Hand-over note: visit to the toy importer

The customer supplies a large retail chain and must defend the price at yearly talks. They want a foldable toy quadcopter with two cameras: 200,000 a year, sold cheaply, with cost deciding most arguments. Older children will fly it outdoors in dry weather and light wind.

What they need:

- **Packing:** folded, with everything removable taken off, it goes into a pouch with 150 x 130 x 60 mm of room. No tools. Folding an arm takes no more than 2 N at its end.
- **Mass:** no more than 150 g ready to fly, with everything fitted.
- **Flight:** 0.18 hours of hover on a charge (nearly 11 minutes). Full thrust at least a third above its weight, for climbs and flips.
- **Power:** a child swaps the battery in seconds and cannot put it in the wrong way. It charges in three hours from the 5 V lead already in the customer's box, which ends in USB Micro-B.
- **Pictures:** one view can be set anywhere from level ahead to straight down; the other always looks down. Video goes to a phone by WiFi. Control is from the customer's 2.4 GHz handset.
- **Two price points:** the dearer set also senses obstacles on all four sides. The child must be able to add or remove this by hand, and not the wrong way round.
- **Rough use:** it survives a 1.5 m drop and a 10 N knock at the end of an arm. When it bumps into a wall, the propellers should not touch first. Whatever prevents that may come off for packing.
- **Rules:** toy safety rules of Europe and North America. In particular, a child must not be able to reach the battery's cell.

The retailer will ask for a lower price each year, so they want few hand operations and no part that only one source can supply. Processes and suppliers are ours to choose.

## Design

**1. What the brief means in numbers**

The specification aims at 120 g. I work with the heavier estimate of 139 g with everything fitted, or 1.36 N. Each rotor must carry 0.34 N in hover, and I size it for 0.5 N. A 10 N knock at the end of a rear arm, 79.5 + 10.3 = 90 mm from its hinge, puts 10 x 0.09 = 0.9 N m into the arm's root. That, not thrust, sizes the arm.

**2. Large rotors that fold at two heights**

Ideal hover power falls as rotor diameter grows. Rotors that stayed open side by side in a 130 mm pouch could be 65 mm across at most. Mine are 114 mm, which cuts ideal power by a factor of 114/65 = 1.75.

The hinges on each side are 77 mm apart and the arms are 77 and 79.5 mm long, so the folded arms cross. At one height, each arm would have to stay under about half the hinge spacing, and a 57 mm blade radius would then strike the body. So the front arms sit 18.5 mm above the rear ones. The front pair folds back by 100°, and the rear pair folds forward by 116° beneath it. Legs under the front motors and cups round the rear ones reach the same floor.

A rigid propeller laid along a folded front arm would stick out behind the tail and make the package 167 mm long. Each blade therefore swings on its own 2.6 mm pin, 6.5 mm from the shaft, and spinning throws it out.

**3. A geared brushed motor at each rotor**

Hover takes an estimated 3.4 mN m at 7,100 rpm. A cheap 8 x 16 mm coreless motor gives 1.3 mN m at 2 A, so direct drive fails. An 11-tooth pinion on a 46-tooth gear gives 4.18 to 1.

| | Needed | Available |
|---|---|---|
| Continuous torque | 3.4 mN m | 1.3 x 4.18 x 0.9 = 4.9 mN m |
| Peak torque | speeding up | 2.1 x 4.18 x 0.9 = 7.9 mN m |
| Motor speed in hover | 7,100 x 4.18 = 29,700 rpm | rated 50,000 rpm |
| Thrust on the lower bush | 0.5 N | 0.5/3.5 mm² = 0.14 MPa, light for bronze |

One ABS holder carries motor and bushes, so a single moulding sets the 8.55 mm centre distance. The stainless shaft runs in two sintered bronze bushes. Flats on the acetal gear's stem drive the hub, so no torque reaches the centre screw.

**4. Hinges that click and carry wires**

A plain screw pivot would loosen, and the rotor's reaction could then swing the arm. Each arm instead has a hollow 8.4 mm post, 0.2 mm smaller than its hole in the body. An acetal retainer is screwed on top. Its two springy fingers lift the arm against the deck, which takes up the play, and their teeth stand on ramps at both ends of travel. I estimate that an arm leaves its stop at 25 mN m, against a rotor reaction of 8 at most. The motor leads pass through the post.

The arm's walls are 1.7 mm at the root, where a knock bends it most, and fade to 1.0 along the shank.

**5. A closed battery pack**

A bare pouch on a lead is cheaper, but leaves the cell in a child's hands. The cell goes into an ABS case with a welded lid. The pack slides in at the tail between the rear hinges and latches. A rib beneath it and contact pins of unequal thickness stop wrong insertion.

The cell holds 0.95 Ah. Hover draws an estimated 5.2 A, so 0.95/5.2 = 0.183 hours. The draw reaches about 13 A while the motors speed up; the contacts are rated at 15 A. The charger and its Micro-B socket are inside the pack, so a spare can charge while the craft flies.

**6. Cameras and obstacle sensing**

A tilt servo would add mass, wiring and cost for a setting that a finger can make. The front camera turns on two 4 mm trunnions, and O-rings of 1 mm cord, squeezed beside the housing, hold it. The second camera is fixed in the belly.

Obstacle sensing is a separate module with four infrared emitters and one receiver. It plugs into the roof and snaps in. A key meets the shell before the electrical pins meet their socket if the module is turned round.

**7. Guards**

Each PP guard enters its pod by two prongs with leaning sides, so it fits only the right way up. Barbs hold it. It reaches 75 mm from the shaft, against 57 for the blade. The rear arms fold fully only with their guards off.

A loop along the arm alone would leave the blades bare ahead and astern: in front, tips reach 132 mm and the loops about 109. So two flat bars leave each yoke, 42° to either side of the loop, and end in blunt rings 9 mm across. In front the rings reach 74.8 + 67 x cos 27° + 4.5 = 139 mm, and astern 145 against 133 for the tips. They lie about 11 mm below the tips, so their lead of 7 mm in front lasts until the nose dips by about 30°.

**8. Boards and wiring**

The flight board lies on a cage over the battery bay. It carries the motor switches, sensors and receiver, and cuts all drives when a rotor is blocked. Motor leads are soldered from above and pressed into forks, so that folding does not pull on the joints. The front camera's flat cable lies in a loose S in the nose, which pays out as the camera tilts.

**9. How the pieces are made**

- **Shells, module case, arms, covers, cage, holders, hubs, button, two dummy sensor eyes, battery case:** ABS, injection moulded. At 200,000 a year a steel mould for each is justified. Walls are mostly 1.0 mm, with about 1° of draft.
- **Blades and guards:** moulded PP, which bends in a crash.
- **Main gears and retainers:** moulded acetal, for sliding and springing.
- **Pinions:** moulded PA6, pressed on the motors' knurls.
- **Lenses:** moulded acrylic.
- **Rotor shafts:** stainless wire, headed, knurled and ground.
- **Boards:** etched FR4 with reflowed and through-hole parts.
- **Foam pads:** die-cut.
- **Bought:** motors, bushes, cell, connectors, cameras, WiFi board, lamps, infrared emitters and receiver, power switch, aerial wire, O-rings and 46 thread-forming screws, all 1.4 mm in diameter.

**10. Assembly and service**

1. Build each drive: bushes, shaft and gear into the holder, then the motor with its pinion. Close it into the arm with four screws.
2. Put the WiFi board, downward camera and battery plug into the bottom shell.
3. Feed the leads through, seat the arms and screw on the retainers.
4. Add the front camera, cage and flight board; solder the leads.
5. Fit the lamps and button, then close the top shell with six screws from below.
6. Plug in the module, fit hubs, blades, caps and centre screws, then the guards and battery.

One screw releases a pair of blades. Four screws open an arm, but a new motor also needs soldering at the flight board. The pack is replaced whole.

**11. Check against the brief**

| Target | Verdict |
|---|---|
| Pouch 150 x 130 x 60 mm | Met: about 128 x 118 x 53, guards and module off; both are only snapped in, and pull off without tools |
| 150 g | To be tested; an estimated 139 g with everything |
| 0.18 h hover | To be tested; 0.183 h leaves almost no margin, and none for an aged cell or for the drag of the guards' bars under the blades. A larger cell, with room for it in the pack, or a lighter craft must be worked out before release |
| Thrust a third above weight | To be tested; 4 x 0.5/1.36 = 1.47, but about 1.4 when the front motors, which carry some 5% more, reach their limit |
| Fold at 2 N | To be tested; an estimated 50 mN m/77 mm = 0.65 N |
| Three-hour charge | To be tested; 0.95/0.5 = 1.9 h plus the final taper |
| Battery only one way in | Met: upside down, case and rib need 12.5 + 1 = 13.5 mm in a 12.8 mm mouth; back to front, the latch's lip meets the bottom shell's tail |
| Camera from level to straight down | Met: 0 to 90°; the rings' grip is to be tested |
| Obstacle module by hand, one way round | Met: turned round, it is stopped by its key 0.8 mm before the pins reach their socket; sensing range and the pull on the snaps to be tested |
| Handset and phone video | To be tested |
| 10 N knock, 1.5 m drop | To be tested; the stress that 0.9 N m puts into root and post has first to be calculated |
| Guards touch a wall first | Met at first touch: sideways 167 mm from the centreline against 152 for the tips, ahead 139 against 132, astern 145 against 133. Harder bumps are to be tested: ahead, 50 mN m/101 mm = 0.5 N on a ring clicks the arm back, and after about 11° the tips reach the wall too. The retainers' clicks must therefore be made stiffer, within the 2 N allowed for folding |
| Toy safety rules | To be tested; the cell is welded in |
| Dry outdoor use | To be tested, also in light wind; the gears and motors have no seals against grit |
| Battery swapped in seconds | To be tested; one latch and a straight pull |
| Few hand operations | Missed in part: 46 screws, and leads soldered by hand |
| No part from a single source | To be tested with suppliers |
| Low price | Not costed; moulds, parts and hand work must be priced before any mould is ordered |

The guards are my trade-off: a full ring round each rotor would shield the blades better, but adds mass and plastic. The bars add about 0.9 g to each guard. Without them the craft would weigh 136 g and draw 5 A in hover; power grows as weight to the power of 1.5, so they take it to 5 x (139/136)^1.5 = 5.2 A.

Soldered leads save connectors and cost repair time. To save hand work, snap hooks that hold in the drop test must replace three of the four screws in each arm cover before release, which leaves 46 - 12 = 34. Where they can grip beside the gear, the holder and the leads has still to be worked out, and the model doesn't have them yet: it still shows four screws in each arm cover. The centre of mass lies an estimated 4 mm ahead of the rotors' centre, so the front motors work slightly harder.

design.py (build123d, millimetres) builds the pieces and their assembly, and ends with product, the parts list, where each made piece names the folder of its shop programs. Its other words: bodies: what moves as one, the first standing still; joins: how the copies of a body hold; joints: a tree, each at 0 in the pose drawn; stops: copies that meet at the end of a range; couples: gears, screws, belts and cables; followers: pushed along until they touch; cables: drawn only; order: each copy with the way it comes from, and how far; show: about six seconds of the product at work; limbs: a latch, tab or flap that bends as part of its piece; yearly: how many are made in a year; spec: the ratings, loads, sizes and flows of such a product; drives: what moves each axis; balances: it walks, flies, swims or balances. Part 1 of 3:

FILE: design.py
"""Folding toy quadcopter with two cameras. X is forward, Y to the left, Z up; the origin is on the floor amid the rotors."""
import functools
import math
from collections import namedtuple
from types import SimpleNamespace

from build123d import *


# ---- Mouldings and screws
WALL = 1.0
DRAFT = 1.0
PLAY = 0.2                                  # between mouldings that move
SNUG = 0.05                                 # between mouldings that locate each other
TIGHT = 0.04                                # on the diameter of a bush; motor and knurled shaft have twice this
SCREW_D, SCREW_HEAD, SCREW_SHORT, SCREW_LONG, SCREW_PIVOT = 1.4, 2.7, 4, 5, 7
PILOT, PILOT_DEEP, CLEARANCE, COUNTERBORE, BOSS = 1.1, 4.0, 1.7, 3.3, 3.2
HEAD_SINK, CLAMPED = 1.5, 1.1               # depth of a counterbore, and the plastic under a head

# ---- Body. Outlines are the left half, nose to tail, as (x, y, corner radius)
BELLY, BELT_REAR, BELT_FRONT = 10, 28.5, 43  # the belt is the seam between the shells
FLOOR = BELLY + 1.1 * WALL
BELT_RISE = (-10, 18)                       # it climbs between these x
TOP_PLAN = [(67.7, 12, 5), (72, 17.5, 0), (72, 22, 0), (24, 23.3, 0), (-13.8, 21.8, 1.5), (-22, 31, 2.5), (-37, 31, 2.5), (-46.7, 15.3, 2)]
TOP_SIDE = [(78, 20, 0), (78, 41.5, 0), (52, 56, 0), (-26, 56, 0), (-42, 39.6, 1.5), (-42.3, 37.8, 0.3), (-43.5, 37.5, 0.8), (-50, 27, 0), (-50, 20, 0)]
# x, crown height, edge of the top face, foot of the shoulder (y, z)
ROOF = [(-52, 39.6, 14.7, 20, 33), (-34, 43.2, 15.3, 20.6, 34.3), (-16, 46.6, 15.9, 22, 36.2), (2, 49.4, 16.6, 23.8, 40.3),
        (20, 51.3, 17.4, 24.8, 43.6), (38, 52, 18, 25, 44.5), (56, 51.7, 17, 24.5, 44), (74, 50.6, 14, 22.5, 43)]
ROOF_CROWN, ROOF_EAVE = 0.6, (37, 27.5)     # camber of the top face; where the slope of the ears would end
HULL_NOSE, HULL_NARROW, HULL_WAIST = 59.7, 17.5, (33, 21, -13, -22)  # front wall, half width at the hinges, and the x where the waist swells and ends
# z, set in by, nose, tail, swell of the waist
HULL_LEVELS = [(BELLY, 4.6, 53, -42.5, 0.8), (12, 2.1, 52.5, -42, 1.2), (15.5, 0.55, 54, -42.2, 2), (24, 0.38, HULL_NOSE, -46.8, 4.4), (BELT_FRONT + 1, 0, HULL_NOSE, -47.2, 4.6)]
EAR_PLAN = [(-12, 13, 0), (-12, 19.8, 0), (-22, 31, 2.5), (-37, 31, 2.5), (-45.3, 17.6, 0), (-43, 13, 0)]
POD_ROWS = [(16, 16.5, 4.4), (24, 18, 5.8), (32, 20.5, 7.4), (40, 23.1, 8.4), (48, 24.1, 8.6), (56, 24.2, 8.5), (64, 24.1, 8.3), (72, 24, 8.1)]  # x, y, radius
POD_TIP, POD_Y, POD_TIP_R, POD_EDGE, POD_CHIN = 79, 24, 7.9, 1.2, 57.5
EYE_AT, EYE_D, EYE_STEM, EYE_FLOOR, EYE_FLARE = (58.3, 25.8), 7.2, 3.0, 49.2, 30
EYE_PLAN = [(52.6, 19.2, 0.8), (62.6, 22.2, 4), (62.4, 30.2, 3.6), (54.4, 30.2, 3.6)]  # floor of the scoop round each sensor eye
NOSE_SEAM_X, SEAM_W, SEAM_DEEP = 60, 0.6, 0.2
POD_SEAM = ((60.5, 17.5), (68.5, 31))       # slants over each pod, ahead of the eye
GILL_PANEL = [(-37.5, 16.1, 0.4), (-14, 16.9, 0.4), (-17, 20.2, 0.4), (-36.7, 19.3, 0.4)]
GILLS = [(-35.5, 3.6), (-30, 5.6), (-19, 2.2)]  # x, length
GILL_Y, GILL_W, GILL_SKEW = 16.8, 2.2, 1.5
TAIL_LENS_X, TAIL_LENS_L, TAIL_LENS_W, TAIL_LENS_Z, TAIL_LENS_H = -44.8, 14, 1.6, 32.2, 4.2
TAIL_LAMP_AT = (-38, 0, 34.4)
SHELL_SCREWS = [(-21.8, 22.5, 4.3), (31.5, 22.3, HEAD_SINK), (54, 19.9, HEAD_SINK)]  # x, y, depth of the counterbore
SHELL_BOSS, SHELL_SPIGOT, SHELL_PILOT = 5.6, 0.8, 5.2
BELLY_VENTS_X, BELLY_VENT_Y, BELLY_VENT = (-34, -30.5, -27, -23.5, 0.5, 4, 7.5, 20, 23.5, 27, 30.5), 5, (1.5, 6.5)
LENS_D, LENS_FLANGE, LENS_SOCKET = 11, 13, 4.0
LED_D, LED_FLANGE, LED_L, LED_PITCH = 3, 3.8, 5.2, 2.54
BUTTON_X, BUTTON_D, BUTTON_FLANGE, BUTTON_SEAT, BUTTON_TOP, BUTTON_SLOPE, BUTTON_TRAVEL, BUTTON_T = 8.7, 8.4, 10.8, 46.5, 50.4, 6.5, 0.25, 1.2
BUTTON_FLOAT = 0.4                          # under its guide, so that no stack of tolerances holds the switch down
BUTTON_CUP, BUTTON_CUP_DEEP = 4.2, 0.8      # four lugs stand it on the switch until the top shell is on

# ---- Arms, in a frame on the rotor's axis at the seam with the cover; X points away from the body
Arm = namedtuple("Arm", "pivot seam heading length offset kink fold braces foot")
FRONT = Arm(pivot=(44, 24), seam=34.5, heading=69, length=77, offset=3.4, kink=-66, fold=100, braces=(0, 242), foot=True)
REAR = Arm(pivot=(-33, 23.5), seam=16, heading=121, length=79.5, offset=-3.1, kink=-68.5, fold=-116, braces=(250, 291), foot=False)
ARM_W, NECK_W, ROOT_R, ROOT_H = 11.5, 13.6, 5.8, 6
ROOT_WALL, ROOT_FADE = 1.7, (-56, -40)      # the root is thicker inside, where a knock bends the arm most, and fades out between these x
ARM_LEVELS = [(0, 0), (2.2, 0.07), (4.4, 0.2), (6, 0.55), (7, 1.2), (7.5, 2.1)]  # z, set in by
ARM_ROOM_LEVELS = [(-1, 0), (1.6, 0.07), (4.2, 0.2), (5.6, 0.55), (6.2, 1.0), (6.5, 1.7)]
CREASE_X, CREASE_SKEW, CREASE_RAMP = -54, 40, 9
POD_R, POD_H = 10.3, 8.9
POD_PROFILE = [(POD_R, 0, 0), (POD_R - 0.25, 8, 2), (4, POD_H, 0)]  # radius, z, corner radius
POD_CROWN_D, POD_PIP_X = 15.4, -6           # the raised disc on the pod, and the pip in it
VENTS, VENT_Y, VENT_W = [(-13.2, 3.4), (-18.5, 4.4), (-24.2, 4.4)], 2.5, 1.6  # x, length
POD_SCREW, POD_LUG, POD_LUG_H, ROOT_SCREW_X = (-13, 6.7), 3.8, 4.7, -61
NOSE_SCREW_X, NOSE_BOSS = 8.8, 2.8          # a fourth screw holds the cover ahead of the gear
COVER_T, BOWL_DEEP = 1.1, 7.4
CUP_PROFILE = [(6.5, 0, 0), (5.7, -14.8, 1.5)]  # round the motor
LEG_PROFILE = [(3.4, -19.5, 4), (2.3, -FRONT.seam, 1.4)]
DUCT_END, DUCT_W, DUCT_DEEP = -16.3, 5, 15.6  # the leads' way up beside the motor
LEDGE_ANGLES, LEDGE_R = (45, 118, -45, -118), 7.9
CUP_VENTS, CUP_VENT_R, CUP_VENT = (0, 55, -55, 122, -122), 3.95, (1.1, 2.4)  # the downwash enters by the arm's slots, passes the motor and leaves here
MOTOR_LEDGE_Y, MOTOR_LEDGE_GAP = 2.8, 0.3   # ledges behind the motor keep it in its sleeve
MOTOR_RIBS, MOTOR_RIB_TOP = (28, -28, 150, -150), -9.5  # four ribs in the cup keep its tail from rocking

# ---- Fold hinge
POST_D, POST_SLOT, POST_SCREW, DECK_T, COLLAR_H, COLLAR_D = 8.4, (6.2, 2.2), 2.6, 2.2, 2.6, 11.4
DECK_Z = ROOT_H + PLAY / 2
POST_TOP = DECK_Z + COLLAR_H + PLAY / 2
RETAINER_R, RETAINER_T, RETAINER_HUB, RETAINER_NECK, FINGER_T, FINGER_GAP = 5.9, 2.5, (4.2, 3.6), 3, 1.5, 0.8  # the hub's width and radius
# Two fingers lift the arm against its deck, which takes up the hinge's play, and are then still bent by the preload.
# Their teeth stand on ramps in the collar, which press the arm against its stop, open or folded.
CLICK_RAMPS, CLICK_PRELOAD, CLICK_RISE = {1: 30, -1: 42}, 0.3, 0.3  # the ramp that a finger climbs tip first is the flatter; the collars are greased
TOOTH_ANGLE, TOOTH_FLAT, TOOTH_W, TOOTH_H = 49, 0.3, 1.6, PLAY + CLICK_PRELOAD + CLICK_RISE
STOP_W, STOP_L, STOP_AT, STOP_H = 2.8, 8, 4.6, 2.8
LEAD_D, FORK_W, FORK_T = 0.7, 3.4, 1.2
FORKS = {True: (35.2, 17.9, 46.6, -135), False: (-20, 14, 31.4, 0)}  # x, y, z and heading where a fork grips each front and rear pair of leads

# ---- Rotor drive
MODULE, PINION_TEETH, GEAR_TEETH, SHIFT, BACKLASH = 0.3, 11, 46, 0.35, 0.08
RATIO = GEAR_TEETH / PINION_TEETH
MOTOR_X = -MODULE * (PINION_TEETH + GEAR_TEETH) / 2
MOTOR_D, MOTOR_L, MOTOR_SHAFT, MOTOR_SHAFT_OUT, MOTOR_Z, MOTOR_GRIP = 8, 16, 1.0, 3.5, 2.4, 2.8
HOLDER_R, HOLDER_Z, HOLDER_TOP, SLEEVE_D, SLEEVE_END, TOWER_D, TOWER_END = 9.1, 2.4, 3.5, 10, -4.4, 5, -4.6
BUSH_BORE, BUSH_D, BUSH_L, BUSH_PROUD = 1.5, 3, 2, 0.3
GEAR_Z, GEAR_T, GEAR_RIM_R, SPOKES, STEM_D, STEM_FLATS = 3.9, 1.8, 5.4, 6, 4, 2.9
PINION_Z, PINION_T, PINION_BORE, MOTOR_KNURL = 3.4, 2.7, 0.99, 1.06
SHAFT_D, SHAFT_HEAD, SHAFT_HEAD_T, SHAFT_TOP, KNURL_L = 1.46, 2.6, 0.6, 8.2, 4
SHAFT_Z = TOWER_END - BUSH_PROUD - 0.1      # the end play is set by a shim under the head while the gear is pressed on

# ---- Propeller
HUB_Z, HUB_L, HUB_W, HUB_T, HUB_GAP, HUB_BOSS, HUB_CAP_T, HUB_RIB = 10, 20, 7.2, 1.2, 2.0, 5.8, 1.1, 0.45
PIN_X, PIN_D = 6.5, 2.6
TAB_W, TAB_T, TAB_L = 6, 1.8, 10.3
BLADE_Z = HUB_Z + HUB_T + HUB_GAP / 2
CAP_Z = HUB_Z + HUB_T + HUB_GAP
BLADE_PLAN = [(HUB_W / 2, -1, 0), (HUB_W / 2, -3.9, 0), (12.5, -9, 12), (50.3, -4, 1.6), (50.3, 3.9, 1.6), (7.2, 6.8, 2.5), (5.5, 2.7, 0)]  # the straight edge leads
BLADE_ROWS = [(2, 8, 1.2), (10, 17, 1.2), (18, 19, 1.15), (27, 17, 1.05), (36, 14, 0.95), (45, 12, 0.9), (54, 10, 0.85)]  # x, pitch angle, thickness
BLADE_CAMBER, BLADE_THINNING = 0.008, 0.004  # both by the square of the way from the middle of the chord
BLADE_LEAD, BLADE_LAG = 114.8, 90           # fold until the tab meets the hub's boss, or the heel its plate

# ---- Guard
GUARD_T, GUARD_RAIL, GUARD_L, GUARD_YOKE, GUARD_HEEL = 3.8, 2.5, 75, 12.3, -6
GUARD_TOP = HOLDER_Z - PLAY / 2
HORN_ROOT, HORN_GRIP, HORN_LIFT = 4, 0.75, 6.5  # the yoke's horns reach past the pod's middle, and their barbs snap into notches in its rim
HORN_NOTCH, HORN_RAMP = (-5.2, -1.8), 35
GUARD_PLAN = [(GUARD_L, 6.6, 1), (69.5, 10.8, 2), (54, 10.7, 40), (6, GUARD_YOKE, 8), (-0.5, 11.5, 11), (GUARD_HEEL, 11, 0.4)]
GUARD_LOOP = [(70.6, 4.8, 0.8), (67.4, 7.9, 1.5), (54, 10.7 - GUARD_RAIL, 40), (0, GUARD_YOKE + 0.2 - GUARD_RAIL, 0)]
GUARD_SIDE = [(-12, GUARD_TOP - GUARD_T, 0), (59.5, GUARD_TOP - GUARD_T, 24), (72.6, 11.4, 2), (82, 13.4, 0)]  # underside
GUARD_BACK = [(-12, GUARD_TOP, 0), (59.5, GUARD_TOP, 22), (71.6, 13.3, 2), (81.6, 15.4, 0)]  # top
GUARD_TAB_END, GUARD_TAB_W = 17, 6
TONGUE_END, TONGUE_W, TONGUE_LEAN = 7, 10, 1.2  # two prongs, whose outer sides lean, so that they go in only the right way up
BAR_ANGLE, BAR_END, BAR_W, BAR_RING = 42, 67, (5, 2.5), (9, 5)  # flat bars that meet a wall ahead or astern before the blades do; each ends in a blunt ring
GUARD_OFF = 150                             # the guards then clear each other with both rear arms home

# ---- Cameras
CAMERA_AT, CAMERA_W, CAMERA_H, CAMERA_FRONT, CAMERA_BACK, CAMERA_TILT = (68, 0, 31), 24.4, 17, 11, 8.35, 90
TRUNNION_D, CHEEK_Y, CHEEK_T, CHEEK_R, RING_CORD = 4, 12.9, 2.3, 6.5, 1
CAMERA_SCREWS, BARREL_D, BARREL_L, SENSOR_W, SENSOR_T, PUPIL_D = [(7, 1.5), (-7, 1.5)], 6.5, 3, 8, 2.5, 4.4
SENSOR_RIB, SENSOR_RIB_H = 2.8, 4.6         # four ribs hold each sensor square
DOWN_CAMERA_X, FLEX_SLOT, FLEX_Z = 42, (6, 1.4), 3
WIFI_X, WIFI_SIZE, TAPE = -8.5, (30, 19, 0.8), (14, 16, 1.5)

# ---- Battery, in a frame under the middle of its outer end
PACK_AT, PACK_L, PACK_W, PACK_H, PACK_WALL, LID_T = (-48.7, 0, 15.8), 61.7, 29.5, 12.5, 1.0, 1.1
DIRECTOR_H, DIRECTOR_ANGLE, DIRECTOR_TIP = 0.3, 60, 0.04  # the ridge under the lid at which its ultrasonic weld starts
CELL, CELL_X, CELL_BOARD = (40, 25, 9.5), 1.15, (3, 22, 8.5)  # the pouch, and the protection board taped across its tabs
CELL_END, CELL_PAD, CELL_LEAD_Z, POWER_LEAD_D = CELL_X + CELL[0] + CELL_BOARD[0], (5, 22, 1.5), 8.2, 1.6
BULKHEAD_X, BULKHEAD_T, BULKHEAD_NOTCH = 45.4, 1.1, 4.6  # shuts the cell's room, and backs the charging board
LATCH_TIP, LATCH_ROOT, LATCH_W, LATCH_DROP, LATCH_T, LATCH_LIP = 0.8, 22, 14, 3.6, (1.3, 2.1), 1.9  # thickness at tip and root
BARB_X, BARB_H, LATCH_PLAY, LATCH_LIFT, KEY_W, KEY_H = 11, 0.7, 0.4, 5.5, 1.2, 1
CHARGER_AT, CHARGER_SIZE, CHARGER_RIB_Y = (53.55, 0, 2), (13.8, 26.8, 0.8), 6.5
CHARGER_TOP = CHARGER_AT[2] + CHARGER_SIZE[2]
CELL_PADS_X, THERMISTOR_PAD, CHARGE_LAMP, CHARGE_WINDOW = 50.1, (48.4, -4.7), (58, 5.9), 1.6
USB_W, USB_H, USB_L, USB_MOUTH, USB_PROUD = 7.5, 2.45, 5, (6.9, 1.85, 3.5), 0.7  # USB Micro-B receptacle
PLUG_W, PLUG_H, PLUG_PITCH, PLUG_PINS, PLUG_TAG, SOCKET_L = 7.6, 4, 3.6, (1.8, 1.5), 1.2, 6.5  # the minus pin is the thicker
PLUG_Z, SOCKET_LEGS_X = CHARGER_TOP + PLUG_H / 2, PACK_L - SOCKET_L - 1.2
RAIL_Y, RAIL_X = 10.6, (-38, 12)
PACK_END = PACK_AT[0] + PACK_L
CAGE_X, CAGE_T, CAGE_SKIRT, CAGE_SCREWS = (-41, 32), 1.1, 4, [(-7, 18.7), (21, 18.3)]
CAGE_WINDOWS = [(-36.8, -15.2), (-9.3, 6.3), (17, 27.4)]
CAGE_WALL_X = PACK_END + 1.05

# ---- Flight board
BOARD_AT, BOARD_SIZE, BOARD_R, BOARD_SCREWS = (11.5, 0, 39), (55, 28, 0.8), 1.5, [(-12.5, 11), (30, 8)]  # the front screws flank the module's socket
BOARD_REST, BOARD_REST_D = (BUTTON_X, 8), 2.4  # two posts bear the push on the button
BOARD_TOP = BOARD_AT[2] + BOARD_SIZE[2]
MOTOR_PADS = {True: (25, 11.5), False: (-5, 11.5)}  # front and rear
BATTERY_PADS_X, BATTERY_PADS_Y, LAMP_PAD, TAIL_PAD, WIFI_PORT, AERIAL_PAD, BAROMETER_AT = 24.5, 2.2, (34, 8.5), (-13.4, 7.6), (36, 0), (-14.3, -6.4), (17.5, -3.5)
PAD_PITCH, HEADER_PITCH, HEADER_PINS, SOCKET_H = 2.0, 2.54, 4, 8.5
LEAD_HOLE, LEG_HOLE, HEADER_HOLE, BATTERY_HOLE = 0.8, 0.9, 1.0, 1.4
SWITCH_W, SWITCH_H, SWITCH_BODY, SWITCH_PLUNGER = 6, 5, 3.5, 3.5
AERIAL_D, AERIAL_L, AERIAL_DROP = 0.6, 30, 5
FOAM, FOAM_SQUEEZE, FOAM_POST, PAD_R = (6, 6, 4), 0.5, 5.2, 1

# ---- Obstacle module
MODULE_PLAN, MODULE_REAR = [(58.6, 13.7, 3), (32, 15.3, 8)], (17.3, 12, 2.5)
MODULE_SEAT, MODULE_FLOOR, MODULE_SEAM, MODULE_TOP, MODULE_RAKE = 52.2, 54, 59.3, 64.5, 2.2
NECK_X, NECK_D, SPIGOT_D, SPIGOT_L, PEG_X, PEG_D = 30, 18.6, 14.6, 3, 50, 2.4
SOCKET_DEEP, SNAP_W, SNAP_T, SNAP_BARB, SNAP_SLIT = 4.6, 3.6, 1.1, 0.4, 0.7
MODULE_SCREWS, IR_BOARD_AT, IR_BOARD_SIZE = [(24, 8.4), (48, -7)], (37.5, 0, 56.2), (32, 21, 0.6)
MODULE_KEY_W, MODULE_KEY_OUT, MODULE_KEY_L = 2, 0.8, 6.2  # it meets the shell before the pins meet their socket, if the module is turned round
RECEIVER, MODULE_PILOT = (5, 6.6, 6), 4.9
EMITTERS = [(59.1, 0, 0), (40, 15.2, 90), (17, 0, 180), (40, -15.2, -90)]  # mouth of each sleeve, and its heading
MODULE_RIBS = (30, 53)
SLEEVE_OUT, EMITTER_BACK, DOME_X, DOME_D = 5, 7.6, 34.7, 4.6
RIDGE = [(26.5, 7.7, 0.3), (33, 7, 6), (54.5, 7.1, 0.3), (54.5, 8, 0.3), (33, 9, 6), (26.5, 8.6, 0.3)]

# ---- The four corners as they stand: side, arm, turning sense from above, hub angle, fold of each blade
Corner = namedtuple("Corner", "name side arm spin hub blades")
CORNERS = [Corner("front left", 1, FRONT, -1, 19, (79, -48)), Corner("front right", -1, FRONT, 1, 39, (42, -57)),
           Corner("rear left", 1, REAR, 1, -31, (-71, 50)), Corner("rear right", -1, REAR, -1, -27, (-79, -111))]

ON_FLOOR = (Align.CENTER, Align.CENTER, Align.MIN)
SLOPE = math.tan(math.radians(DRAFT))


# ---------------------------------------------------------------- outlines and lofts

def polar(radius, angle):
    return Vector(radius * math.cos(math.radians(angle)), radius * math.sin(math.radians(angle)))


def pairs(places):
    """Each place and its image on the right side."""
    return [(p[0], side * p[1], *p[2:]) for p in places for side in (1, -1)]


def whole(half):
    """The anticlockwise outline of which this is the left half."""
    return [*half, *((x, -y, r) for x, y, r in reversed(half))]


def oblong(x0, x1, y0, y1, radius=0):
    return [(x0, y0, radius), (x1, y0, radius), (x1, y1, radius), (x0, y1, radius)]


def outline(points, inset=0.0, plane=Plane.XY):
    """A closed wire through anticlockwise corners (u, v, radius), each side set in by inset."""
    corners = []
    for before, (u, v, radius), after in zip(points[-1:] + points[:-1], points, points[1:] + points[:1]):
        at = Vector(u, v)
        come, go = (at - Vector(before[:2])).normalized(), (Vector(after[:2]) - at).normalized()
        at += Vector(-come.Y - go.Y, come.X + go.X) * (inset / (1 + come.dot(go)))
        turn = math.atan2(come.cross(go).Z, come.dot(go))
        radius = radius and max(radius - math.copysign(1, turn) * inset, 0.15)
        reach = radius * math.tan(abs(turn) / 2)
        middle = at + (go - come).normalized() * (radius / math.cos(turn / 2) - radius)
        corners.append((at - come * reach, middle, at + go * reach))
    edges = []
    for (start, middle, end), following in zip(corners, corners[1:] + corners[:1]):
        if (end - start).length > 1e-6:
            edges.append(Edge.make_three_point_arc(start, middle, end))
        if (following[0] - end).length > 1e-6:
            edges.append(Edge.make_line(end, following[0]))
    return plane * Wire(edges)


def stack(points, levels, plane=Plane.XY, ruled=True):
    """A loft of one outline through levels (height, set in by)."""
    return Solid.make_loft([outline(points, inset, plane.offset(z)) for z, inset in levels], ruled)


def drafted(points, root, tip, inset=0.0, plane=Plane.XY, draft=DRAFT):
    """An outline carried from height root to height tip, narrowing by the draft."""
    return stack(points, [(root, inset), (tip, inset + abs(tip - root) * math.tan(math.radians(draft)))], plane)


def prism(points, start, end, inset=0.0, plane=Plane.XY):
    return Solid.extrude(Face(outline(points, inset, plane.offset(start))), plane.z_dir * (end - start))


def spun(points, inset=0.0, x=0.0):
    """An anticlockwise profile (radius, z, corner radius), turned about an upright axis at x; a side drawn at a negative radius stands for the axis."""
    half = Face(outline(points, inset, Plane.XZ)) & Face(outline(oblong(0, 100, -100, 100), plane=Plane.XZ))
    return Pos(x, 0) * Rot(0, 0, 7) * Solid.revolve(half.face(), 360, Axis.Z)


def pins(places, d, tip, root, draft=0.6, plane=Plane.XY):
    """Bosses or cored holes, d across at height tip and widening towards height root."""
    wide = d / 2 + abs(root - tip) * math.tan(math.radians(draft))
    way = plane.z_dir * math.copysign(1, root - tip)
    starts = [Plane(plane.from_local_coords((x, y, tip)), z_dir=way) for x, y in places]
    return [Solid.make_cone(d / 2, wide, abs(root - tip), at) if draft else Solid.make_cylinder(d / 2, abs(root - tip), at) for at in starts]


def with_image(*solids):
    return [*solids, *(s.mirror(Plane.XZ) for s in solids)]


def lead_in(places, d, z, way, size=0.3, plane=Plane.XY):
    """The chamfer at the mouth of a hole that runs from height z upward (way 1) or downward (-1)."""
    return pins(places, d - 0.2, z + way * (size + 0.1), z - way * 0.01, 45, plane)


# ---------------------------------------------------------------- the body's skin

def below_belt():
    rear, front = BELT_RISE
    return prism([(-90, -20, 0), (120, -20, 0), (120, BELT_FRONT, 0), (front, BELT_FRONT, 0), (rear, BELT_REAR, 0), (-90, BELT_REAR, 0)], -70, 70, plane=Plane.XZ)


@functools.cache
def roof(inset):
    """The top face, its shoulders and the slope of the ears, wider than the body."""
    sections = []
    for x, top, edge, foot_y, foot_z in ROOF:
        left = [(ROOF_EAVE[0], 15, 0), (*ROOF_EAVE, 0), (foot_y, foot_z, 1), (edge, top - ROOF_CROWN, 1.6)]
        points = [*left, (0, top + ROOF_CROWN * 0.7, edge ** 2 / ROOF_CROWN / 2.2), *((-y, z, r) for y, z, r in reversed(left))]
        sections.append(outline(points, inset, Plane.YZ.offset(x)))
    return Solid.make_loft(sections)


@functools.cache
def lamp_pod(inset):
    """The left nose pod, which grows out of the shoulder."""
    rows = [(x + inset * (x == POD_ROWS[0][0]), y, r - inset * (1.1 if x < 45 else 1)) for x, y, r in POD_ROWS] + [(POD_TIP - inset, POD_Y, POD_TIP_R - inset)]
    pod = Solid.make_loft([Wire.make_circle(r, Plane((x, y, BELT_FRONT), x_dir=(0, -1, -0.3), z_dir=(1, 0, 0))) for x, y, r in rows])
    return pod if inset else pod.fillet(POD_EDGE, pod.faces().sort_by(Axis.X)[-1].edges())


@functools.cache
def upper_skin(inset=0.0):
    """The top shell's outer body, or with an inset the room in it; both run on below the belt."""
    with BuildPart() as skin:
        add(drafted(whole(TOP_PLAN), BELT_REAR - 2 - inset, 58, 1.1 * inset))
        add(roof(1.1 * inset), mode=Mode.INTERSECT)
        add(prism(TOP_SIDE, -45, 45, inset, Plane.XZ), mode=Mode.INTERSECT)
        add(with_image(lamp_pod(inset)))
        add(with_image(drafted(EYE_PLAN, EYE_FLOOR - inset, 54, -inset * 0.6, draft=-EYE_FLARE)), mode=Mode.SUBTRACT)
    return skin.part


@functools.cache
def lower_skin(inset=0.0):
    """The bottom shell's outer body, or with an inset the room in it; both run on above the belt."""
    lifts = (inset / WALL * (FLOOR - BELLY), inset * 0.6, inset * 0.3, inset * 0.25, inset)
    eases = (0.45, 0.95, 1.15, 1.1, 1.15)
    a, b, c, d = HULL_WAIST
    hull = [outline(whole([(nose, HULL_NARROW, 2), (a, HULL_NARROW, 6), (b, HULL_NARROW + swell * 1.18, 6), (c, HULL_NARROW + swell, 3), (d, HULL_NARROW, 3), (tail, HULL_NARROW, 3)]),
                    by + inset * ease, Plane.XY.offset(z + lift)) for (z, by, nose, tail, swell), lift, ease in zip(HULL_LEVELS, lifts, eases)]
    deck = DECK_Z + DECK_T * inset / WALL
    arm_room = [(0, 20, 0), (POD_CHIN + 3 + inset, 20, 0), (POD_CHIN + inset, FRONT.seam + deck, 0), (0, FRONT.seam + deck, 0)]
    with BuildPart() as skin:
        add(Solid.make_loft(hull, True))
        add(with_image(drafted(EAR_PLAN, BELT_REAR + 3 + inset, REAR.seam + deck, 1.15 * inset - 3 * SLOPE)))
        add(with_image(lamp_pod(inset).cut(prism(arm_room, -45, 45, plane=Plane.XZ)).solid()))
        if inset:                                                                   # hull and pods are one room above the deck
            add(with_image(prism(oblong(FRONT.pivot[0] - 8, HULL_NOSE - 1.25, HULL_NARROW - 3.5, HULL_NARROW + 2), FRONT.seam + deck, BELT_FRONT + 1)))
    return skin.part


def root_heading(arm):
    """The angle by which an arm's root is cranked from its length."""
    return math.degrees(math.atan2(-arm.offset, arm.kink + arm.length))


def shell_seats():
    """Each left shell screw's place, with the heights of the deck that it goes up through and of its head."""
    decks = [(REAR if x < 0 else FRONT).seam + DECK_Z for x, *_ in SHELL_SCREWS]
    return [(x, y, deck, deck + sink) for (x, y, sink), deck in zip(SHELL_SCREWS, decks)]


def cheek_profile():
    """The side view of a cheek that carries the camera, without its slot."""
    x, _, z = CAMERA_AT
    wall = HULL_NOSE
    return [(wall - 0.7, z - CHEEK_R, 0), (x + CHEEK_R - 0.3, z - CHEEK_R + 1.5, CHEEK_R - 1.5), (x + CHEEK_R, z + 4, 0.4), (x - 3.5, z + 4, 0), (wall + 0.5, BELT_FRONT, 0), (wall - 0.7, BELT_FRONT, 0)]


def trunnion_slot():
    x, _, z = CAMERA_AT
    r = (TRUNNION_D + PLAY) / 2
    return [(x - r, z - r, r - 0.1), (x + r, z - r, r - 0.1), (x + r + 0.5, z + 8, 0), (x - r - 0.5, z + 8, 0)]


def pack_mouth():
    """The notch in the tail through which the battery goes."""
    half, sill = PACK_W / 2 + PLAY, PACK_AT[2] - PLAY / 2
    mouth = prism([(-half, sill, 0.6), (half, sill, 0.6), (half + 0.8, BELT_REAR + 5, 0), (-half - 0.8, BELT_REAR + 5, 0)], -70, -39, plane=Plane.YZ)
    half, low = LATCH_W / 2 + 2 * PLAY, sill - LATCH_DROP                           # a deeper part lets the latch and the key through
    return mouth.fuse(prism([(-half, low, 0), (half, low, 0), (half + 0.3, sill + 1, 0), (-half - 0.3, sill + 1, 0)], -70, -36, plane=Plane.YZ)).solid()


def lens_mouths(reach=2):
    return pins([(POD_Y, BELT_FRONT), (-POD_Y, BELT_FRONT)], LENS_D + 2 * SNUG, POD_TIP - 1.5, POD_TIP + reach, 0, Plane.YZ)


def lens_stops(way):
    """The lugs behind the lenses' flanges, in the top (way 1) or the bottom (-1) of the pods; the lower ones run on as keys."""
    x, foot = POD_TIP - 2 * WALL - 2 * SNUG, BELT_FRONT + way * (POD_TIP_R - 0.5)
    lug = prism(oblong(x - 1.2, x, POD_Y - 1.2, POD_Y + 1.2), BELT_FRONT + way * 4.8, foot)
    key = prism(oblong(x - 0.5, POD_TIP - WALL + 0.1, POD_Y - 0.5, POD_Y + 0.5), BELT_FRONT - LENS_D / 2 - 0.25, BELT_FRONT - POD_TIP_R + 0.7)
    return with_image(lug) if way > 0 else with_image(lug, key)


def gill_slots():
    return with_image(*(prism([(x, GILL_Y + 0.03 * (x + 35), 0.3), (x + length + GILL_SKEW, GILL_Y + 0.03 * (x + length + 35), 0.3),
                               (x + length, GILL_Y + GILL_W + 0.03 * (x + length + 35), 0.3), (x - GILL_SKEW / 3, GILL_Y + GILL_W + 0.03 * (x + 35), 0.3)], 30, 50) for x, length in GILLS))


def pod_seam():
    (x0, y0), (x1, y1) = POD_SEAM
    strip = [(x0 - SEAM_W / 2, y0, 0), (x0 + SEAM_W / 2, y0, 0), (x1 + SEAM_W / 2, y1, 0), (x1 - SEAM_W / 2, y1, 0)]
    return prism(strip, BELT_FRONT + 2, 55).cut(lamp_pod(SEAM_DEEP), prism(oblong(50, 70, 0, 19.4), 40, 60)).solid()


def module_key(gap=0.0):
    return oblong(NECK_X - MODULE_KEY_W / 2 - gap, NECK_X + MODULE_KEY_W / 2 + gap, SPIGOT_D / 2 - WALL, SPIGOT_D / 2 + MODULE_KEY_OUT + gap)


def sensor_ribs(seat, reach):
    """Two ribs on each of two sides of a camera module, whose barrel stands on the plane seat"""
    flat, boss = SENSOR_W / 2 + SNUG, BARREL_L - 0.4
    side = [(BARREL_D / 2 - 0.6, -0.1, 0), (reach, -0.1, 0), (reach - 0.1, SENSOR_RIB_H, 0), (flat + 0.3, SENSOR_RIB_H, 0), (flat, SENSOR_RIB_H - 0.4, 0), (flat, boss, 0), (BARREL_D / 2 - 0.6, boss, 0)]
    ribs = [(drafted(oblong(x - 0.6, x + 0.6, 0, 10), -0.2, 5, draft=0.6) & prism(side, -5, 5, plane=Plane.YZ)).solid() for x in (SENSOR_RIB, -SENSOR_RIB)]
    return [seat * rib for rib in with_image(*ribs)]


def tail_lens_plan():
    return oblong(TAIL_LENS_X - TAIL_LENS_W / 2, TAIL_LENS_X + TAIL_LENS_W / 2, -TAIL_LENS_L / 2, TAIL_LENS_L / 2)


# ---------------------------------------------------------------- body

def make_top_shell():
    with BuildPart() as shell:
        add(upper_skin())
        add(pins([(NECK_X, 0)], NECK_D, MODULE_SEAT, 49) + pins([(PEG_X, 0)], PEG_D + 2.4, MODULE_SEAT, 49))  # seats of the module, and the land between them
        add(prism(oblong(NECK_X, PEG_X, -1.6, 1.6), MODULE_SEAT - WALL, MODULE_SEAT))
        add(upper_skin(WALL), mode=Mode.SUBTRACT)
        add(below_belt(), mode=Mode.SUBTRACT)
        # shallow details of the outside
        add(Part(with_image(prism(GILL_PANEL, 30, 50))).cut(roof(0.15)), mode=Mode.SUBTRACT)
        add(prism(oblong(NOSE_SEAM_X - SEAM_W / 2, NOSE_SEAM_X + SEAM_W / 2, -14.5, 14.5), 45, 55).cut(roof(SEAM_DEEP)), mode=Mode.SUBTRACT)
        add(with_image(pod_seam()), mode=Mode.SUBTRACT)
        # screw bosses, the button's guide, the module's socket, the post for the barometer's foam, the bulkhead and the fingers over the camera's trunnions
        inside = [b for x, y, _, head in shell_seats() for b in pins(pairs([(x, y)]), BOSS, head + CLAMPED, 55)]
        inside += pins([(BUTTON_X, 0)], BUTTON_FLANGE, BUTTON_SEAT + BUTTON_FLOAT, 55) + pins([(NECK_X, 0)], SPIGOT_D + 2.4, MODULE_SEAT - SOCKET_DEEP, 55)
        foam_top = BOARD_TOP + FOAM[2] - FOAM_SQUEEZE
        inside.append(pins([BAROMETER_AT], FOAM_POST, foam_top, 55)[0].cut(*pins([BAROMETER_AT], FOAM_POST - 2 * WALL, 56, foam_top - 1)).solid())
        inside.append(drafted(module_key(PLAY + 1.1 * WALL), 55, MODULE_SEAT - SOCKET_DEEP, draft=0.6))
        inside.append(drafted(oblong(HULL_NOSE - 1.1, HULL_NOSE + 0.1, -15.3, 15.3), 55, BELT_FRONT, draft=0.6))
        finger = oblong(CAMERA_AT[0] - TRUNNION_D / 2, CAMERA_AT[0] + TRUNNION_D / 2 - 0.3, CHEEK_Y - 0.1, CHEEK_Y + CHEEK_T + 0.1)
        inside += with_image(drafted(finger, 50, CAMERA_AT[2] + (TRUNNION_D + PLAY) / 2, draft=0.6))
        add(Part(inside) & upper_skin(WALL / 2).fuse(prism(oblong(-30, 75, -25, 25), 20, 28), prism(oblong(62, 75, -15.5, 15.5), 27, BELT_FRONT + 0.5)))
        add(pins(pairs([EYE_AT]), EYE_STEM + 2, EYE_FLOOR - 2, EYE_FLOOR - WALL / 2) + lens_stops(1))
        add(prism(oblong(BUTTON_X - BUTTON_FLANGE / 2 + 0.1, BUTTON_X - BUTTON_D / 2 - PLAY - 0.02, -0.7, 0.7), BUTTON_SEAT - 1.3, BUTTON_SEAT + BUTTON_FLOAT + 0.2))  # keys the button
        # holes
        holes = pins([(BUTTON_X, 0)], BUTTON_D + 1.5 * PLAY, 52, BUTTON_SEAT - 0.01, 0.5) + pins([(NECK_X, 0)], SPIGOT_D + 2 * SNUG, MODULE_SEAT - SOCKET_DEEP, 55) + pins([(PEG_X, 0)], PEG_D + 2 * SNUG, 45, 55, 0)
        holes += pins(pairs([EYE_AT]), EYE_STEM + 2 * SNUG, 45, 55, 0) + gill_slots() + lens_mouths() + [prism(tail_lens_plan(), 30, 45), drafted(module_key(PLAY + SNUG), MODULE_SEAT + 1, MODULE_SEAT - SOCKET_DEEP - 1, draft=0.6)]
        for x, y, _, head in shell_seats():
            holes += pins(pairs([(x, y)]), PILOT, min(head + CLAMPED + SHELL_PILOT, EYE_FLOOR - 1.2), head, 0)
        add(holes, mode=Mode.SUBTRACT)
        add(lead_in([(NECK_X, 0)], SPIGOT_D + PLAY, MODULE_SEAT, -1), mode=Mode.SUBTRACT)
    return shell.part


def hinge_seat(arm):
    """What a left deck carries for its arm: a collar, and two stops, which are braced against the nearest wall"""
    at, deck = Vector(arm.pivot), arm.seam + DECK_Z
    way = math.copysign(1, arm.fold)
    with BuildPart() as seat:
        add(pins([arm.pivot], COLLAR_D, deck + COLLAR_H, deck + DECK_T / 2, 0))
        opened = arm.heading + root_heading(arm)
        for angle, side, brace in zip((opened, opened + arm.fold), (-way, way), arm.braces):
            flank = at + polar(ROOT_R - 0.22, angle + 90 * side)
            a, b = (flank + polar(STOP_AT + k * side * STOP_W / 2, angle) for k in (-1, 1))
            block = [(p.X, p.Y, 0.3) for p in (a, b, b + polar(STOP_L, brace), a + polar(STOP_L, brace))]
            add(drafted(block, deck + 0.1, deck - STOP_H, draft=2).cut(lower_skin(WALL / 2)))
    return seat.part.solids()


def click_notches(c):
    """The four notches in a collar: one for each of the retainer's teeth when the arm is open, and one when it is folded"""
    opened, fold = c.side * (c.arm.heading + retainer_angle(c.arm)) + TOOTH_ANGLE, c.side * c.arm.fold
    (x, y), folding, notches = c.arm.pivot, int(math.copysign(1, fold)), []
    for angle, way in ((opened, folding), (opened + fold, -folding)):
        ramp = lambda z: (way * (TOOTH_FLAT / 2 + (z + CLICK_RISE) / math.tan(math.radians(CLICK_RAMPS[way]))), z, 0)
        side = [(way * (0.1 - TOOTH_W), -TOOTH_H, 0), ramp(-TOOTH_H), ramp(0.1), (-way * TOOTH_W, 0.1, 0)]
        notch = prism(side[::way], POST_D / 2 - 0.3, RETAINER_R + PLAY, plane=Plane.YZ)
        notches += [Location((x, c.side * y, c.arm.seam + DECK_Z + COLLAR_H), (0, 0, angle + half)) * notch for half in (0, 180)]
    return notches


def lead_fork(front, foot):
    """Pinches a left motor's two leads, one above the other, so that folding pulls on no solder joint"""
    x, y, z, way = FORKS[front]
    top, slot = z + 2 * LEAD_D, LEAD_D / 2
    post = drafted(oblong(-FORK_T / 2 - 0.05, FORK_T / 2 + 0.05, -FORK_W / 2, FORK_W / 2), foot, top, draft=0.6)
    notch = [(-slot, z - LEAD_D - 0.1, 0), (slot, z - LEAD_D - 0.1, 0), (slot, z + LEAD_D, 0), (slot + 0.3, top + 0.1, 0), (-slot - 0.3, top + 0.1, 0), (-slot, z + LEAD_D, 0)]
    return Location((x, y), way) * post.cut(prism(notch, -2, 2, plane=Plane.YZ)).solid()


def make_bottom_shell():
    """Hull, hinge decks, battery rails and camera cheeks"""
    with BuildPart() as shell:
        add(lower_skin())
        add(lower_skin(WALL), mode=Mode.SUBTRACT)
        add(below_belt(), mode=Mode.INTERSECT)
        add([pack_mouth(), *lens_mouths()], mode=Mode.SUBTRACT)
        add(lens_stops(-1) + with_image(*hinge_seat(FRONT), *hinge_seat(REAR), lead_fork(True, FRONT.seam + DECK_Z + DECK_T / 2)))
        cheek = drafted(oblong(50, 80, CHEEK_Y - 0.1, CHEEK_Y + CHEEK_T + 0.1), BELT_FRONT + 1, 15, draft=0.6) & prism(cheek_profile(), -20, 20, plane=Plane.XZ)
        add(with_image(cheek.cut(prism(trunnion_slot(), -20, 20, plane=Plane.XZ)).solid()))
        # battery rails, the braced fork in which the battery plug lies, the catch for its latch, bosses for the cage and the seat of the downward camera
        inside = with_image(drafted(oblong(*RAIL_X, RAIL_Y - 0.6, RAIL_Y + 0.6), BELLY, PACK_AT[2], draft=0.6))
        plug_z, fork = PACK_AT[2] + PLUG_Z, PLUG_W / 2 + 1.5
        inside.append(drafted(oblong(CAGE_WALL_X - 0.14, CAGE_WALL_X + WALL + 0.14, -fork, fork), BELLY, plug_z, draft=0.6).cut(plug_slot(1)).solid())
        brace = [(CAGE_WALL_X, BELLY, 0), (CAGE_WALL_X + 6, BELLY, 0), (CAGE_WALL_X + 1.6, plug_z - PLUG_H / 2 - 0.5, 0), (CAGE_WALL_X, plug_z - PLUG_H / 2 - 0.5, 0)]
        inside.append((drafted(oblong(CAGE_WALL_X + 0.3, 30, -0.6, 0.6), BELLY, plug_z, draft=0.6) & prism(brace, -1, 1, plane=Plane.XZ)).solid())
        catch = PACK_AT[0] + BARB_X - LATCH_PLAY
        inside.append(drafted(oblong(catch - 1.3, catch + SNUG, -LATCH_W / 2 - 1, LATCH_W / 2 + 1), BELLY, PACK_AT[2] - LATCH_DROP - PLAY / 2, draft=0.6))
        inside += pins(pairs(CAGE_SCREWS), BOSS, BELT_REAR, BELLY) + pins([(DOWN_CAMERA_X, 0)], BARREL_D + 2.4, FLOOR + BARREL_L - 0.4, BELLY, 0)
        inside += with_image(*(drafted(oblong(x - 0.65, x + 0.65, y, y + 5), BELLY, BELT_REAR - 1, draft=0.6) for x, y in CAGE_SCREWS))
        add(inside[0].fuse(*inside[1:]) & lower_skin(WALL / 2))
        add(sensor_ribs(Pos(DOWN_CAMERA_X, 0, FLOOR), SENSOR_W / 2 + 1.6))
        add([boss for x, y, deck, head in shell_seats() for boss in pins(pairs([(x, y)]), SHELL_BOSS, head + CLAMPED + SHELL_SPIGOT, deck + DECK_T / 2)])
        holes = [flex_notch(), *pins(pairs(CAGE_SCREWS), PILOT, BELT_REAR - PILOT_DEEP, BELT_REAR + 1, 0)]
        holes += pins([(DOWN_CAMERA_X, 0)], BARREL_D + 2 * SNUG, FLOOR, FLOOR + 4, 0) + pins([(DOWN_CAMERA_X, 0)], PUPIL_D + 0.4, FLOOR + 0.1, BELLY - 1, 25)
        for x, y, deck, head in shell_seats():
            seat, places = head + CLAMPED, pairs([(x, y)])
            holes += pins(places, COUNTERBORE, head, deck - 0.5) + pins(places, CLEARANCE, seat + 1, deck, 0) + pins(places, BOSS + 0.2, seat, seat + 2, 8)
        for arm in (FRONT, REAR):
            deck, places = arm.seam + DECK_Z, pairs([arm.pivot])
            holes += pins(places, POST_D + PLAY, deck + COLLAR_H + 1, deck - 1, 0) + lead_in(places, POST_D + PLAY, deck, 1)
        add(holes, mode=Mode.SUBTRACT)
        add([notch for c in CORNERS for notch in click_notches(c)], mode=Mode.SUBTRACT)
        with BuildSketch(Plane.XY.offset(BELLY - 1)):
            with Locations(*pairs([(x, BELLY_VENT_Y) for x in BELLY_VENTS_X])):
                SlotOverall(BELLY_VENT[1], BELLY_VENT[0], rotation=90)
        extrude(amount=WALL + 1.5, mode=Mode.SUBTRACT)
    return shell.part


def flex_notch():
    """The way for the front camera's flat cable, in the rim of the front wall."""
    half = FLEX_SLOT[0] / 2
    return prism([(-half, CAMERA_AT[2] + 1.5, 0.5), (half, CAMERA_AT[2] + 1.5, 0.5), (half + 0.7, BELT_FRONT + 2, 0), (-half - 0.7, BELT_FRONT + 2, 0)], 57, 62, plane=Plane.YZ)


def plug_slot(way):
    """The half of the battery plug's seat that opens upward (way 1) or downward (-1)."""
    half, z = PLUG_W / 2 + SNUG, PACK_AT[2] + PLUG_Z
    slot = [(-half, z - way * PLUG_H / 2, 0), (half, z - way * PLUG_H / 2, 0), (half + 0.25, z + way, 0), (-half - 0.25, z + way, 0)]
    return prism(slot[::way], CAGE_WALL_X - 1, CAGE_WALL_X + 2, plane=Plane.YZ)


def make_battery_cage():
    """Roof and sides of the battery bay, which also carry the flight board"""
    half, top = PACK_W / 2 + PLAY, BELT_REAR + CAGE_T
    plug_z, beam = PACK_AT[2] + PLUG_Z, BOARD_SCREWS[1][0]
    with BuildPart() as cage:
        with BuildSketch(Plane.XY.offset(BELT_REAR)):
            with Locations((sum(CAGE_X) / 2, 0)):
                RectangleRounded(CAGE_X[1] - CAGE_X[0], 2 * (half + CAGE_T + PLAY), 1.5)
            for x, y in CAGE_SCREWS:
                with Locations((x, 0)):
                    SlotCenterToCenter(2 * y, 3.8, rotation=90)
            for x0, x1 in CAGE_WINDOWS:
                with Locations(((x0 + x1) / 2, 0)):
                    RectangleRounded(x1 - x0, 23, 3, mode=Mode.SUBTRACT)
            with Locations(*pairs(CAGE_SCREWS)):
                Circle(CLEARANCE / 2, mode=Mode.SUBTRACT)
        extrude(amount=CAGE_T)
        add(with_image(drafted(oblong(CAGE_X[0] + 2, beam + 0.6, half, half + CAGE_T + 0.1), BELT_REAR, BELT_REAR - CAGE_SKIRT, draft=0.6)))
        add(drafted(oblong(beam - 0.6, beam + 0.6, -half - 0.5, half + 0.5), BELT_REAR, BELT_REAR - CAGE_SKIRT, draft=0.6))  # under the board's front screws
        add(drafted(oblong(CAGE_WALL_X - 0.14, CAGE_WALL_X + WALL + 0.14, -half - 0.5, half + 0.5), BELT_REAR, plug_z + 2 * PLAY, draft=0.6))
        add(plug_slot(-1), mode=Mode.SUBTRACT)
        x, _, z = TAIL_LAMP_AT                                                      # the cradle of the tail lamp
        cradle = drafted(oblong(x - 2.4, x - 1, -3, 3), top, z + 0.5, draft=0.6)
        add(cradle.cut(prism(oblong(-LED_D / 2 - SNUG, LED_D / 2 + SNUG, z - LED_D / 2 - SNUG, z + 5, LED_D / 2), x - 3, x, plane=Plane.YZ)))
        add(pins(pairs(BOARD_SCREWS), BOSS, BOARD_AT[2], top) + pins(pairs([BOARD_REST]), BOARD_REST_D, BOARD_AT[2], top) + with_image(lead_fork(False, top)))
        add(pins(pairs(BOARD_SCREWS), PILOT, BOARD_AT[2] - PILOT_DEEP, BOARD_TOP, 0), mode=Mode.SUBTRACT)
    return cage.part


def make_power_button():
    """Its origin is the top of its flange."""
    top, plunger = BUTTON_TOP - BUTTON_SEAT, BOARD_TOP + SWITCH_H - BUTTON_SEAT
    face = Plane((0, 0, top), x_dir=polar(1, 0) + Vector(0, 0, math.tan(math.radians(BUTTON_SLOPE))), z_dir=(-math.tan(math.radians(BUTTON_SLOPE)), 0, 1))
    with BuildPart() as button:
        add(pins([(0, 0)], BUTTON_D - 0.1, top + 1, 0))
        split(bisect_by=face, keep=Keep.BOTTOM)
        chamfer(button.faces().sort_by(Axis.Z)[-1].edges(), 0.3)
        with BuildSketch():
            Circle(BUTTON_FLANGE / 2)
            with Locations((-BUTTON_FLANGE / 2, 0)):
                Rectangle(BUTTON_FLANGE - BUTTON_D - 0.1, 1.4 + PLAY, mode=Mode.SUBTRACT)
        extrude(amount=-BUTTON_T)
        add(pins([(0, 0)], BUTTON_D - 2 * BUTTON_T - 0.1, top - 1.8, -BUTTON_T), mode=Mode.SUBTRACT)
        reach = BUTTON_D / 2 - BUTTON_T + 0.2                                       # a cross of ribs bears on the switch, and its ends stand round the plunger
        add([Rot(0, 0, turn) * drafted(oblong(-reach, reach, -0.55, 0.55), top - 1.7, plunger - BUTTON_CUP_DEEP, draft=0.6) for turn in (45, 135)])
        add(pins([(0, 0)], BUTTON_CUP, plunger, plunger - 1, 8), mode=Mode.SUBTRACT)
        with BuildSketch(face):                                                     # the moulded power sign
            Circle(2.8)
            Circle(2.1, mode=Mode.SUBTRACT)
            with Locations((2.4, 0)):
                Rectangle(2.4, 2.4, mode=Mode.SUBTRACT)
            with Locations((1.4, 0)):
                Rectangle(3, 0.7)
        extrude(amount=0.4, dir=(0, 0, -0.6), mode=Mode.SUBTRACT)
    return button.part

def make_lamp_lens():
    """Along Z, from the back of its flange, with a socket for the lamp"""
    with BuildPart() as lens:
        Cylinder(LENS_FLANGE / 2, WALL, align=ON_FLOOR)
        Cylinder(LENS_D / 2, 2 * WALL + 0.3, align=ON_FLOOR)
        fillet(lens.edges().group_by(Axis.Z)[-1], 0.7)
        add(pins([(0, 0)], LENS_D - 2.2, 1.1, 0), mode=Mode.SUBTRACT)
        add(pins([(0, 0)], LED_D + 2.4, 1.1 - LENS_SOCKET - 0.4, 1.2))
        add(pins([(0, 0)], LED_D + 2 * SNUG, 1.1, -LENS_SOCKET, 0), mode=Mode.SUBTRACT)
        add(prism(oblong(LENS_D / 2 + 0.15, LENS_FLANGE, -0.55, 0.55), -1, 2), mode=Mode.SUBTRACT)  # for the key
    return lens.part


def make_tail_lens():
    with BuildPart() as lens:
        add(prism(tail_lens_plan(), TAIL_LENS_Z, TAIL_LENS_Z + TAIL_LENS_H, SNUG))
        fillet(lens.edges().group_by(Axis.Z)[-1].sort_by(Axis.X)[0], TAIL_LENS_W - 0.3)
    return lens.part


def make_sensor_eye():
    with BuildPart() as eye:
        Cylinder(EYE_D / 2, WALL, align=ON_FLOOR)
        chamfer(eye.edges().group_by(Axis.Z)[-1], 0.25)
        add(pins([(0, 0)], EYE_STEM, -2, 0, 0))
        chamfer(eye.edges().group_by(Axis.Z)[0], 0.3)
    return eye.part


# ---------------------------------------------------------------- arms

def arm_plan(arm):
    """The outline of a left arm: round root, crank, shank, and a neck that runs into the pod."""
    pivot, along, across = Vector(-arm.length, arm.offset), polar(1, root_heading(arm)), polar(1, root_heading(arm) + 90)
    sides = []
    for side in (-1, 1):
        flank = pivot + across * (side * ROOT_R)
        heel, knee = flank - along * ROOT_R, flank + along * ((side * ARM_W / 2 - flank.Y) / along.Y)
        sides.append([(heel.X, heel.Y, ROOT_R), (knee.X, knee.Y, 12), (-30, side * ARM_W / 2, 60), (-3, side * (NECK_W / 2 + 0.5), 0)])
    return sides[0] + sides[1][::-1]


@functools.cache
def arm_skin(arm, inset=0.0):
    """A left arm's outer body, or with an inset the room in it."""
    share = inset / WALL
    levels = [(z + (low - z) * share, by + (less - by) * share + inset) for (z, by), (low, less) in zip(ARM_LEVELS, ARM_ROOM_LEVELS)]
    skew = math.copysign(CREASE_SKEW, arm.offset)
    crease = Plane((CREASE_X, 0, 0), x_dir=polar(1, skew), z_dir=polar(1, skew - 90))
    flat = [(-50, ROOT_H - inset, 0), (0, ROOT_H - inset, 0), (2 * CREASE_RAMP, 2 * ARM_LEVELS[-1][0] - ROOT_H - inset, 0), (-50, 12, 0)]
    with BuildPart() as skin:
        add(stack(arm_plan(arm), levels, ruled=False))
        add(prism(flat, -40, 40, plane=crease), mode=Mode.SUBTRACT)
        add(spun([(-3, -2 * inset, 0), (POD_R, -2 * inset, 0), *POD_PROFILE[1:], (-3, POD_H, 0)], inset))
    return skin.part


def retainer_angle(arm):
    """The retainer's turn on a left arm, in the arm's frame: its necks lie along the arm, where they bear its bending."""
    return -math.copysign(90, arm.fold)


def prong_section(low, high):
    """The left slot for the guard's prongs, seen along the arm, between two heights."""
    inner, outer = NOSE_BOSS / 2 + PLAY, lambda z: TONGUE_W / 2 - TONGUE_LEAN * z / HOLDER_Z
    return [(inner, low, 0), (outer(low), low, 0), (outer(high), high, 0), (inner + 0.15, high, 0)]


def guard_slots(more=0.0, reach=2):
    """The notches in the pod's rim for the guard's prongs and for the barbs of its horns"""
    notch = drafted(oblong(*HORN_NOTCH, POD_R - 2.8, POD_R + reach), -1, HOLDER_Z + more, -more - 0.15, draft=3)
    return with_image(prism(prong_section(-1, HOLDER_Z), TONGUE_END - PLAY, POD_R + reach, -more, Plane.YZ), notch)


def root_wall(x):
    """The thickness of the arm's walls along its root."""
    start, end = ROOT_FADE
    return ROOT_WALL + (WALL - ROOT_WALL) * min(max((x - start) / (end - start), 0), 1)


def root_room(arm):
    """The channel in the thick root, which widens and rises until it is that of the shank."""
    start, end = ROOT_FADE
    channel = stack(arm_plan(arm), [(-1, ROOT_WALL), (ROOT_H - ROOT_WALL, ROOT_WALL + 0.25)])
    rows = [(start, ARM_W / 2 - ROOT_WALL - SNUG, ROOT_H - ROOT_WALL - SNUG), (end + 2, ARM_W / 2 - WALL + 0.25, ARM_ROOM_LEVELS[-1][0] + 0.5)]
    flare = [outline([(-half, -2, 0), (half, -2, 0), (half - 0.3, top, 0), (0.3 - half, top, 0)], plane=Plane.YZ.offset(x)) for x, half, top in rows]
    return [channel, Solid.make_loft(flare, True)]


def pod_screws():
    return [*pairs([POD_SCREW]), (NOSE_SCREW_X, 0)]


@functools.cache
def arm_body(arm):
    post = Location((-arm.length, arm.offset), retainer_angle(arm))
    with BuildPart() as body:
        add(arm_skin(arm))
        add(pins([(0, 0)], POD_CROWN_D, POD_H + SNUG, POD_H - 0.9, 20))
        add(pins(pairs([POD_SCREW]), POD_LUG - 0.2, POD_LUG_H, 0, 1))
        add(arm_skin(arm, WALL), mode=Mode.SUBTRACT)
        # the thicker root, screw bosses, ledges and keys for the motor holder
        root = prism(oblong(-100, ROOT_FADE[1] + 1, -15, 15), 0, POD_H) & arm_skin(arm, WALL / 2)
        add(root.cut(*root_room(arm)))
        add(pins([(ROOT_SCREW_X, 0)], BOSS, HEAD_SINK + CLAMPED - COVER_T, ROOT_H - WALL / 2))
        ribs = [Rot(0, 0, angle) * drafted(oblong(LEDGE_R, POD_R, -0.55, 0.55), POD_H, HOLDER_TOP, draft=0.6) for angle in LEDGE_ANGLES]
        ribs += with_image(drafted(oblong(-0.6, 0.6, LEDGE_R + 0.3, POD_R), POD_H, HOLDER_Z - 0.8, draft=0.6))
        add(Part(ribs + pins(pairs([POD_SCREW]), BOSS, 0, POD_H) + pins([(NOSE_SCREW_X, 0)], NOSE_BOSS, 0, POD_H)) & arm_skin(arm, WALL / 2))
        add(pins(pod_screws(), PILOT, PILOT_DEEP - 0.4, -1, 0) + pins([(ROOT_SCREW_X, 0)], PILOT, ROOT_H - WALL, 0, 0), mode=Mode.SUBTRACT)
        # the hollow pivot post
        with Locations(Pos(0, 0, ROOT_H) * post):
            Cylinder(POST_D / 2, POST_TOP - ROOT_H, align=ON_FLOOR)
        chamfer(body.edges().filter_by_position(Axis.Z, POST_TOP - 0.01, POST_TOP + 0.01).sort_by(Axis.X)[0], 0.3)
        with BuildSketch(Plane(Pos(0, 0, ROOT_H - ROOT_WALL - 0.5) * post)):
            SlotOverall(*POST_SLOT)
            with Locations((0, POST_SCREW), (0, -POST_SCREW)):
                Circle(PILOT / 2)
        extrude(amount=POST_TOP, mode=Mode.SUBTRACT)
        # the gear's stem, cooling slots, the pips on root and pod, and the guard's slots
        with BuildSketch(Plane.XY.offset(5.5)):
            Circle(STEM_D / 2 + 0.4)
            for x, length in VENTS:
                with Locations((x, VENT_Y), (x, -VENT_Y)):
                    RectangleRounded(length, VENT_W, 0.6)
        extrude(amount=5, mode=Mode.SUBTRACT)
        add(pins([(ROOT_SCREW_X, 0)], 1.6, ROOT_H - 0.1, ROOT_H + 0.5, 30) + pins([(POD_PIP_X, 0)], 1.2, POD_H - 0.15, POD_H + 0.5, 30), mode=Mode.SUBTRACT)
        add(guard_slots(), mode=Mode.SUBTRACT)
    return body.part


@functools.cache
def cover_hollows(arm, inset=0.0):
    """The bowl under the gear and the cup round the motor, which on a front arm runs on into a leg."""
    top = 2 * inset
    cup = [*CUP_PROFILE[1:], *LEG_PROFILE] if arm.foot else [(CUP_PROFILE[1][0] - 0.1, -arm.seam, 1.8)]
    with BuildPart() as hollows:
        add(spun([(-3, -BOWL_DEEP, 0), (5.5, -BOWL_DEEP, 3), (POD_R - 0.3, -3.8, 3), (POD_R, top, 0), (-3, top, 0)], inset))
        add(spun([(-3, -arm.seam, 0), *cup[::-1], (CUP_PROFILE[0][0], top, 0), (-3, top, 0)], inset, MOTOR_X))
        add(stack(oblong(DUCT_END, MOTOR_X, -DUCT_W / 2, DUCT_W / 2, 1.6), [(-DUCT_DEEP + inset, 0.3 + inset), (inset, inset)]))
    return hollows.part


def nose_recess(wall=0.0):
    """The niche in the front of the bowl in which the fourth screw sits"""
    half = COUNTERBORE / 2
    return drafted(oblong(NOSE_SCREW_X - half, POD_R + 8, -half, half, half - 0.1), -COVER_T * (1 - wall), -BOWL_DEEP - 1, -wall * 1.1, draft=-DRAFT if not wall else -0.8)
